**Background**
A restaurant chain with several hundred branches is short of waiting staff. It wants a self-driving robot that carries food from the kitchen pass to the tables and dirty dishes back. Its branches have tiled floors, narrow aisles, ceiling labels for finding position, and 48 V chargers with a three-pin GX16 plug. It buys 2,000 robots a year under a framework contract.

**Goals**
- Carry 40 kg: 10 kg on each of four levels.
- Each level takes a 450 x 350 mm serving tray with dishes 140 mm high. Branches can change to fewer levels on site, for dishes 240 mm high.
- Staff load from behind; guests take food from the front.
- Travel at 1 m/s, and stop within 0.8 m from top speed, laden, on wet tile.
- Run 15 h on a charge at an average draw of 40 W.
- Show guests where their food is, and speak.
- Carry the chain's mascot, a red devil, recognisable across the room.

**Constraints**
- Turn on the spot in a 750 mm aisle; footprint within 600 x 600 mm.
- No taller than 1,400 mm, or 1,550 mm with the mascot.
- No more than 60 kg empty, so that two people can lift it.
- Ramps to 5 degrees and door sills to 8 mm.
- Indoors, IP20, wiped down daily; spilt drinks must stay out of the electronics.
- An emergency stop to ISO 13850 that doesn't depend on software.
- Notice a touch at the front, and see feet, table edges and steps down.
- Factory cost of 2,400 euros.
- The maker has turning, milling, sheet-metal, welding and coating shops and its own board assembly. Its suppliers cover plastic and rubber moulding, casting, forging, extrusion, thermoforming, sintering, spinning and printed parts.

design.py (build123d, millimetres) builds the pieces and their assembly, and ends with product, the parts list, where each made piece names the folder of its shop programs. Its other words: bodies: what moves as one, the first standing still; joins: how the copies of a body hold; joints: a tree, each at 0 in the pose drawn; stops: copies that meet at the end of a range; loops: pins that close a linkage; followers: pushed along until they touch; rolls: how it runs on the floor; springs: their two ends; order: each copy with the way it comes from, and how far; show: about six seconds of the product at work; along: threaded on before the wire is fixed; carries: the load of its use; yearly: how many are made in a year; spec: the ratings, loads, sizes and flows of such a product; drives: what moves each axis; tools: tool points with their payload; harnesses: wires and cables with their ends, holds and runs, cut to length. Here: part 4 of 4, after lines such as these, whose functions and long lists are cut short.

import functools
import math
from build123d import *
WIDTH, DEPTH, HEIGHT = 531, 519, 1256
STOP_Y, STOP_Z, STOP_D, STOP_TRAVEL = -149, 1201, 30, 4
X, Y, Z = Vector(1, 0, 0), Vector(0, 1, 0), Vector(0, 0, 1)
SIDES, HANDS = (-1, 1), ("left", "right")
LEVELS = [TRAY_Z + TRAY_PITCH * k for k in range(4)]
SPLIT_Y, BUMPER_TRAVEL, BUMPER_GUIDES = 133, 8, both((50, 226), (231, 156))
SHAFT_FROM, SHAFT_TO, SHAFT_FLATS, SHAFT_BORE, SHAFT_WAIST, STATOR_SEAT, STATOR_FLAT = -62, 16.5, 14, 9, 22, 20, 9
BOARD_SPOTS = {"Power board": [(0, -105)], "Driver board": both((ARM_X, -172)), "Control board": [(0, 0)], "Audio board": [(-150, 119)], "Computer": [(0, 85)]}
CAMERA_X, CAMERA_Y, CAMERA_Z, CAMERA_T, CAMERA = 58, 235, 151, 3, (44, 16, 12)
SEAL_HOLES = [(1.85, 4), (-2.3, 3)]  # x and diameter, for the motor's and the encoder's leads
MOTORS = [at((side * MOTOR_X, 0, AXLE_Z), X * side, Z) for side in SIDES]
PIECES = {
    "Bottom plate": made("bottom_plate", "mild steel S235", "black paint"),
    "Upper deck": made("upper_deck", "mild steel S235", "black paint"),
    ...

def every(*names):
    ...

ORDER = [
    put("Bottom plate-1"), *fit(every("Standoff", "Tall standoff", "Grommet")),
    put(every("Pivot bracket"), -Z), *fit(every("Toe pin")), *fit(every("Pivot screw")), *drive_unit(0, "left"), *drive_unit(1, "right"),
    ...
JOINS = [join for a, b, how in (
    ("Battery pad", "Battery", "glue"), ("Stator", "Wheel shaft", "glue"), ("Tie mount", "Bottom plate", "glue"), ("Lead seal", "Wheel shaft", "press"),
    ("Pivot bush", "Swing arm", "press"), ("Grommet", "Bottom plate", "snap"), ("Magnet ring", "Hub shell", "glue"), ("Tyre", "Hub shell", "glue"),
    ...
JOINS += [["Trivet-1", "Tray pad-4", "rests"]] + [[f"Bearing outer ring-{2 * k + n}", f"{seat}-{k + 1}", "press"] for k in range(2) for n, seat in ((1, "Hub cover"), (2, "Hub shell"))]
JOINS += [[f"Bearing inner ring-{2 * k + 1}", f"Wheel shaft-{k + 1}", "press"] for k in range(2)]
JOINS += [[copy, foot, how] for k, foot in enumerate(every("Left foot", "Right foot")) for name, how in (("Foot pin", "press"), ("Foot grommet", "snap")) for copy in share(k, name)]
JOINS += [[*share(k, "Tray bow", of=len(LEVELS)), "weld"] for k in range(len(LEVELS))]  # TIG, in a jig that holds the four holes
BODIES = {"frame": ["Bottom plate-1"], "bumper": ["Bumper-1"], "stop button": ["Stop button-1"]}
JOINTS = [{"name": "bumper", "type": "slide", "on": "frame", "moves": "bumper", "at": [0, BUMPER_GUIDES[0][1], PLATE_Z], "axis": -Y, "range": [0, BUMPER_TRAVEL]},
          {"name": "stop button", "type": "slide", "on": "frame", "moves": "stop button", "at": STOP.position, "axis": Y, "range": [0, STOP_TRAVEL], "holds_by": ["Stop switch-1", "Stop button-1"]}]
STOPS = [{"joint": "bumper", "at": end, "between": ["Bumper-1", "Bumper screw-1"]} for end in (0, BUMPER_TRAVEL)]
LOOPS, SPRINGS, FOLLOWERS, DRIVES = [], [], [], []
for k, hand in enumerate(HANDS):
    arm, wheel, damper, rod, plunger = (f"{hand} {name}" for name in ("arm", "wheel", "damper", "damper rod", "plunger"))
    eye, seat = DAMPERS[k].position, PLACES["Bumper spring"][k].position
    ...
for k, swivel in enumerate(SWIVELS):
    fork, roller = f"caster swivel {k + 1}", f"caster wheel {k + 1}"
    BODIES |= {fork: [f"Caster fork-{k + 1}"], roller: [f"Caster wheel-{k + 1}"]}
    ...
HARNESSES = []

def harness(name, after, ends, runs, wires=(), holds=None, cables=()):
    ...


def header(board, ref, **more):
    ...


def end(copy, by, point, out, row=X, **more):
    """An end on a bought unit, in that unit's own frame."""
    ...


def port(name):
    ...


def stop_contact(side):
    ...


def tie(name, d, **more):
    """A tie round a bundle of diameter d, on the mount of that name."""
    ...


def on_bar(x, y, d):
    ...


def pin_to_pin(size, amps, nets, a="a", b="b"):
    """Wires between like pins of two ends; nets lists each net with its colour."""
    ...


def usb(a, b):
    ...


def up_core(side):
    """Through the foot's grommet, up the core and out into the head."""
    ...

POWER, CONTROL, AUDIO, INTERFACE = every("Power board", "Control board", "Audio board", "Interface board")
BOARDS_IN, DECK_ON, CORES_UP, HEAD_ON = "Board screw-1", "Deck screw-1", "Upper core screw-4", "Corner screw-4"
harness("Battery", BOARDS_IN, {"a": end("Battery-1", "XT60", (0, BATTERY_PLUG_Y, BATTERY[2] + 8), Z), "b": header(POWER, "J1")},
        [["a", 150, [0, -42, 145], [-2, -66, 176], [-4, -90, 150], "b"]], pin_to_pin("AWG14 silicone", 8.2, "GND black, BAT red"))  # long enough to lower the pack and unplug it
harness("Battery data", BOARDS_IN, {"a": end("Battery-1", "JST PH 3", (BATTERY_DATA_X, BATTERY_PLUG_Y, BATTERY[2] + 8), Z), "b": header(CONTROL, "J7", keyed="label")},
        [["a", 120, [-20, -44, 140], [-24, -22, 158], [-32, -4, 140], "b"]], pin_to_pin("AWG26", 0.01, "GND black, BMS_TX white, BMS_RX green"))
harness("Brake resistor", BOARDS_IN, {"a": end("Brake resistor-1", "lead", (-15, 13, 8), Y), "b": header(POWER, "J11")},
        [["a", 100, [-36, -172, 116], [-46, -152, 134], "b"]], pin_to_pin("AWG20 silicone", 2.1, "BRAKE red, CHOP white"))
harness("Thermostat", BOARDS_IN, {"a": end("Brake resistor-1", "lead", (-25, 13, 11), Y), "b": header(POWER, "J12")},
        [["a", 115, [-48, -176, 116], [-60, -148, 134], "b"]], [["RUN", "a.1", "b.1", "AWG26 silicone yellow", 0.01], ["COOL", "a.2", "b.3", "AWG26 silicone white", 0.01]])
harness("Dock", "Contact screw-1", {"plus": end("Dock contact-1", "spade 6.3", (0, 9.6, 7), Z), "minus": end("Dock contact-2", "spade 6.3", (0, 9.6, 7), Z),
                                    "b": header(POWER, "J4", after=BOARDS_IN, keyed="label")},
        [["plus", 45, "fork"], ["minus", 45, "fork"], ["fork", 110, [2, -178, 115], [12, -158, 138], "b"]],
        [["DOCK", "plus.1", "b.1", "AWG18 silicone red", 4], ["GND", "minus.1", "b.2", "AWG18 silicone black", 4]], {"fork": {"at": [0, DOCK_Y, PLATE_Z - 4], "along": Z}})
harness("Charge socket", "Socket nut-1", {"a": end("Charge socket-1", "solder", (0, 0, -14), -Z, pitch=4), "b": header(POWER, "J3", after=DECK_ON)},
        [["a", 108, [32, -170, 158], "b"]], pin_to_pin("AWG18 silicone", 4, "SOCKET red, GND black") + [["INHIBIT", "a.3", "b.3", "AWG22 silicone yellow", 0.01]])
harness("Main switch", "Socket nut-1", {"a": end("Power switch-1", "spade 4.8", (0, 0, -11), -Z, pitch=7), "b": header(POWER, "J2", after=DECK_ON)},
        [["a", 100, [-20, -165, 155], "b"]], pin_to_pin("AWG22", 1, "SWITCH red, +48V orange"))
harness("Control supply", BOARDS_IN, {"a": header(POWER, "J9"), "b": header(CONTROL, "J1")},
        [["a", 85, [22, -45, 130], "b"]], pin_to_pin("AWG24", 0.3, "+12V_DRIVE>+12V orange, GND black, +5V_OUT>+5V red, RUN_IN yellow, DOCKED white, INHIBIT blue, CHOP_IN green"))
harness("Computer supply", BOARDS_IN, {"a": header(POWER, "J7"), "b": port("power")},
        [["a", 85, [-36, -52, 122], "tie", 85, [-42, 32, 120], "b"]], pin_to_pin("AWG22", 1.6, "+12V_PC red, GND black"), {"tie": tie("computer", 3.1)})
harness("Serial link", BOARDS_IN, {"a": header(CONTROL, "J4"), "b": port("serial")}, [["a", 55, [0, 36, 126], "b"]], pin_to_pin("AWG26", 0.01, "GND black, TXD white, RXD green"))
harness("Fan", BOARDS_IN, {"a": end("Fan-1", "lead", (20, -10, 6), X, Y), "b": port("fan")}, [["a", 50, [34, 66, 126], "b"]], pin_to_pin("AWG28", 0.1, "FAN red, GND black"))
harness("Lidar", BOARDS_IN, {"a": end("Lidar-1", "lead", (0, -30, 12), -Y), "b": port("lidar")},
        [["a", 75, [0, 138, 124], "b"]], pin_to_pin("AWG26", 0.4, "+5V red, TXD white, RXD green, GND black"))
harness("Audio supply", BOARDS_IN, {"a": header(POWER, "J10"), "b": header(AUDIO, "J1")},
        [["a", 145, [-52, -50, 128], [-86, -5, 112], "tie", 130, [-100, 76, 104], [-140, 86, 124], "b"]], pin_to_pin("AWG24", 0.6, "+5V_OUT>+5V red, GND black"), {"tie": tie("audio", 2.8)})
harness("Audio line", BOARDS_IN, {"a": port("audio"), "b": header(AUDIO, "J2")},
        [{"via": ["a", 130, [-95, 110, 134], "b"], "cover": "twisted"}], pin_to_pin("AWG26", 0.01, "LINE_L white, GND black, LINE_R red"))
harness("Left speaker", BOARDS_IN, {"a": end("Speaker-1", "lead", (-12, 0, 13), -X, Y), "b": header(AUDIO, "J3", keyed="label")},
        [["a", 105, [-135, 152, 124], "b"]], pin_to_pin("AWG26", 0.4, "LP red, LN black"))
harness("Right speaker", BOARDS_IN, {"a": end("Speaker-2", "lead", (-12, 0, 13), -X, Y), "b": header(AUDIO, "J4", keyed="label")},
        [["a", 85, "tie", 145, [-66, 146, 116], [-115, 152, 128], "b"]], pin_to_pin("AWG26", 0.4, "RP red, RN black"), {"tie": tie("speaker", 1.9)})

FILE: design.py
for k, (side, hand) in enumerate(zip(SIDES, HANDS)):  # of a pair of lengths, the first is the left one
    driver, title, in_motor = f"Driver board-{k + 1}", hand.capitalize(), Plane(MOTORS[k]).from_local_coords
    x = BOARD_SPOTS["Driver board"][k][0]
    harness(f"{title} bus", BOARDS_IN, {"a": header(POWER, f"J{5 + k}"), "b": header(driver, "J1")},
            [["a", (175, 100)[k], [(side * 58 + x - 46) / 2, -136, 158], "b"]], pin_to_pin("AWG18 silicone", 3.6, f"GND black, VM_{title[0]}>VM red"))
    harness(f"{title} drive link", BOARDS_IN, {"a": header(CONTROL, f"J{2 + k}"), "b": header(driver, "J3")},
            [{"via": ["a", 145, [side * 50, -30, 135], [side * 72, -62, 112], "tie", (210, 145)[k], [side * 80, -150, 108], [side * 88, -186, 138], "b"], "cover": "twisted"}],
            pin_to_pin("AWG26", 0.15, "GND black, CANH white, CANL blue, HALT yellow, +12V>+12V_LINK orange"), {"tie": tie(f"{hand} link", 2.8)})
    for name, unit, lead, ref, (hole, d), loop, onward, wires in (
            ("motor", "Stator", 33, "J2", SEAL_HOLES[0], [105, [side * 112, -2, 100], [side * 104, -20, 116]], [(140, 145)[k], [side * 98, -110, 126]],
             pin_to_pin("AWG20 silicone", 3.6, "U yellow, V green, W blue")),
            ("encoder", "Encoder head", -22, "J4", SEAL_HOLES[1], [115, [side * 108, 0, 94], [side * 92, -16, 114]], [(200, 225)[k], [side * 86, -110, 130], [x + 20, -185, 152]],
             pin_to_pin("AWG28 silicone", 0.02, "+5V red, GND black, A white, B grey, HALL_U yellow, HALL_V green, HALL_W blue"))):
        way = math.copysign(1, lead)
        harness(f"{title} {name}", f"@{hand} stator", {"a": end(f"{unit}-{k + 1}", "lead", (lead, 0, -10), X * -way, Y), "b": header(driver, ref, after=BOARDS_IN, fitted_in_place=True)},
                [["a", abs(lead) + 42, in_motor((way * 10, 0, -11)), in_motor((hole, 0, -25)), "seal"], {"via": ["seal", *loop, "tie", *onward, "b"], "cover": "braid"}], wires,
                {"seal": {"by": f"Lead seal-{k + 1}", "at": in_motor((hole, 0, SHAFT_FROM + 4)), "along": X, "after": f"Lead seal-{k + 1}"}, "tie": tie(f"{hand} {name}", d + 0.6, after=BOARDS_IN)})
    harness(f"{title} bumper", BOARDS_IN, {"a": end(f"Bumper switch-{k + 1}", "lead", (0, -8, 5), -Y), "b": header(CONTROL, f"J{5 + k}", keyed="label")},
            [["a", 45, "front", 105, [side * 85, 146, 96], "tie", 125, [side * 60, 40, 110], [side * 38, 26, 124], "b"]], pin_to_pin("AWG26", 0.01, f"BUMP_{title[0]} white, GND black"),
            {"front": tie(f"{hand} switch", 1.9), "tie": tie(f"{hand} bumper", 1.9)})
    harness(f"{title} camera", DECK_ON, {"a": end(f"Stereo camera-{k + 1}", "JST GH 4", (CAMERA[0] / 2 + 1, 0, -CAMERA[2] / 2), X, Z), "b": port(f"{hand} camera")},
            [["a", 135, [side * 24, 180, 152], [side * 24, 135, 146], "b"]], cables=[usb("a", "b")])
harness("Head supply", CORES_UP, {"a": header(POWER, "J8"), "b": header(INTERFACE, "J1", after=HEAD_ON)},
        [{"via": ["a", 80, [-62, -52, 120], "rear", 118, "middle", 145, [-84, 150, 116], [-120, 168, 108], "foot", 1235, *up_core(-1), "bar", 75, [-152, 10, 1162], "b"], "cover": "braid"}],
        pin_to_pin("AWG22", 0.5, "+12V_HEAD>+12V red, GND black, RUN yellow"), {"rear": tie("head", 4), "middle": tie("left head", 4), "foot": tie("left foot", 4), "bar": on_bar(-176, 10, 4)})
harness("Head data", CORES_UP, {"link": port("screen"), "labels": port("labels"), "screen": end("Touchscreen-1", "JST GH 4", (-20, 0, -4), -Z, after=HEAD_ON),
                                "camera": end("Label camera-1", "JST GH 5", (24, 0, 7), X, Y, after=HEAD_ON), "halt": header(CONTROL, "J8"), "stop": stop_contact(1)},
        [["link", 95, [56, 80, 140], "fork"], ["labels", 70, [54, 100, 132], "fork"], {"via": ["fork", 125, [110, 166, 125], "foot", 1300, *up_core(1), "bar"], "cover": "braid"},
         ["bar", 155, [45, -12, 1168], "screen"], ["bar", 155, "camera"], ["halt", 170, [50, 10, 134], [72, 70, 140], "fork"], ["bar", 52, "inner", 192, [20, -20, 1150], [10, -50, 1204], "stop"]],
        pin_to_pin("AWG24", 0.01, "HALT violet, GND black", "halt", "stop"),
        {"fork": {"at": [74, 130, 142], "along": Y}, "foot": tie("right foot", 6.6), "bar": on_bar(115, 0, 6.6), "inner": on_bar(66, -6, 2.8)}, [usb("link", "screen"), usb("labels", "camera")])
harness("Screen supply", HEAD_ON, {"a": header(INTERFACE, "J3"), "b": end("Touchscreen-1", "JST XH 2", (20, 0, -4), -Z)},
        [["a", 120, [-85, 12, 1172], [-35, 2, 1174], "b"]], pin_to_pin("AWG24", 0.5, "+12V_LCD red, GND black"))
harness("Stop loop", HEAD_ON, {"a": header(INTERFACE, "J2"), "b": stop_contact(-1)},
        [["a", 70, [-90, -4, 1160], "bar", 190, [-20, -20, 1150], [-10, -50, 1200], "b"]], pin_to_pin("AWG24", 0.02, "STOP red, RUN yellow"), {"bar": on_bar(-66, -6, 2.8)})
harness("Antenna", "Front shell screw-1", {"a": end("Antenna-1", "lead", (18, 0, 0.8), Z), "b": end("Touchscreen-1", "U.FL", (-68, 0, 0), -Z, Y, exit=X)},
        [["a", 65, [98, 20, 1180], "b"]], cables=[{"kind": "coax", "d": 1.13, "from": "a", "to": "b"}])

product = {
    "name": "Restaurant delivery robot",
    "yearly": 2000,
    "pieces": PIECES, "bodies": BODIES, "joins": JOINS, "joints": JOINTS, "stops": STOPS, "loops": LOOPS, "springs": SPRINGS, "followers": FOLLOWERS,
    "drives": DRIVES, "order": ORDER, "harnesses": HARNESSES,
    "rolls": {"along": Y, "wheels": [[f"{hand} wheel", f"Tyre-{k + 1}"] for k, hand in enumerate(HANDS)] + [[f"caster wheel {k}", f"Caster wheel-{k}"] for k in range(1, 5)]},
    "tools": [{"on": f"Tray-{k + 1}", "at": [0, 0, z], "payload_kg": 10} for k, z in enumerate(LEVELS)],
    "carries": [{"on": [tray], "newtons": 100} for tray in every("Tray")],
    "show": [{"move": {"roll": 900}, "seconds": 2.2}, {"move": {"bumper": BUMPER_TRAVEL}, "seconds": 0.3}, {"move": {"bumper": 0}, "seconds": 0.8},
             {"move": {"roll": 700, **{f"caster swivel {k}": 180 for k in range(1, 5)}}, "seconds": 0.8}, {"move": {"roll": 0}, "seconds": 1.6}, {"move": {"stop button": STOP_TRAVEL}, "seconds": 0.4}],
    "spec": {"size": [WIDTH, DEPTH, None], "grams": 52000, "volts": 48, "watts": 40, "run_hours": 15, "ip": 20},
}
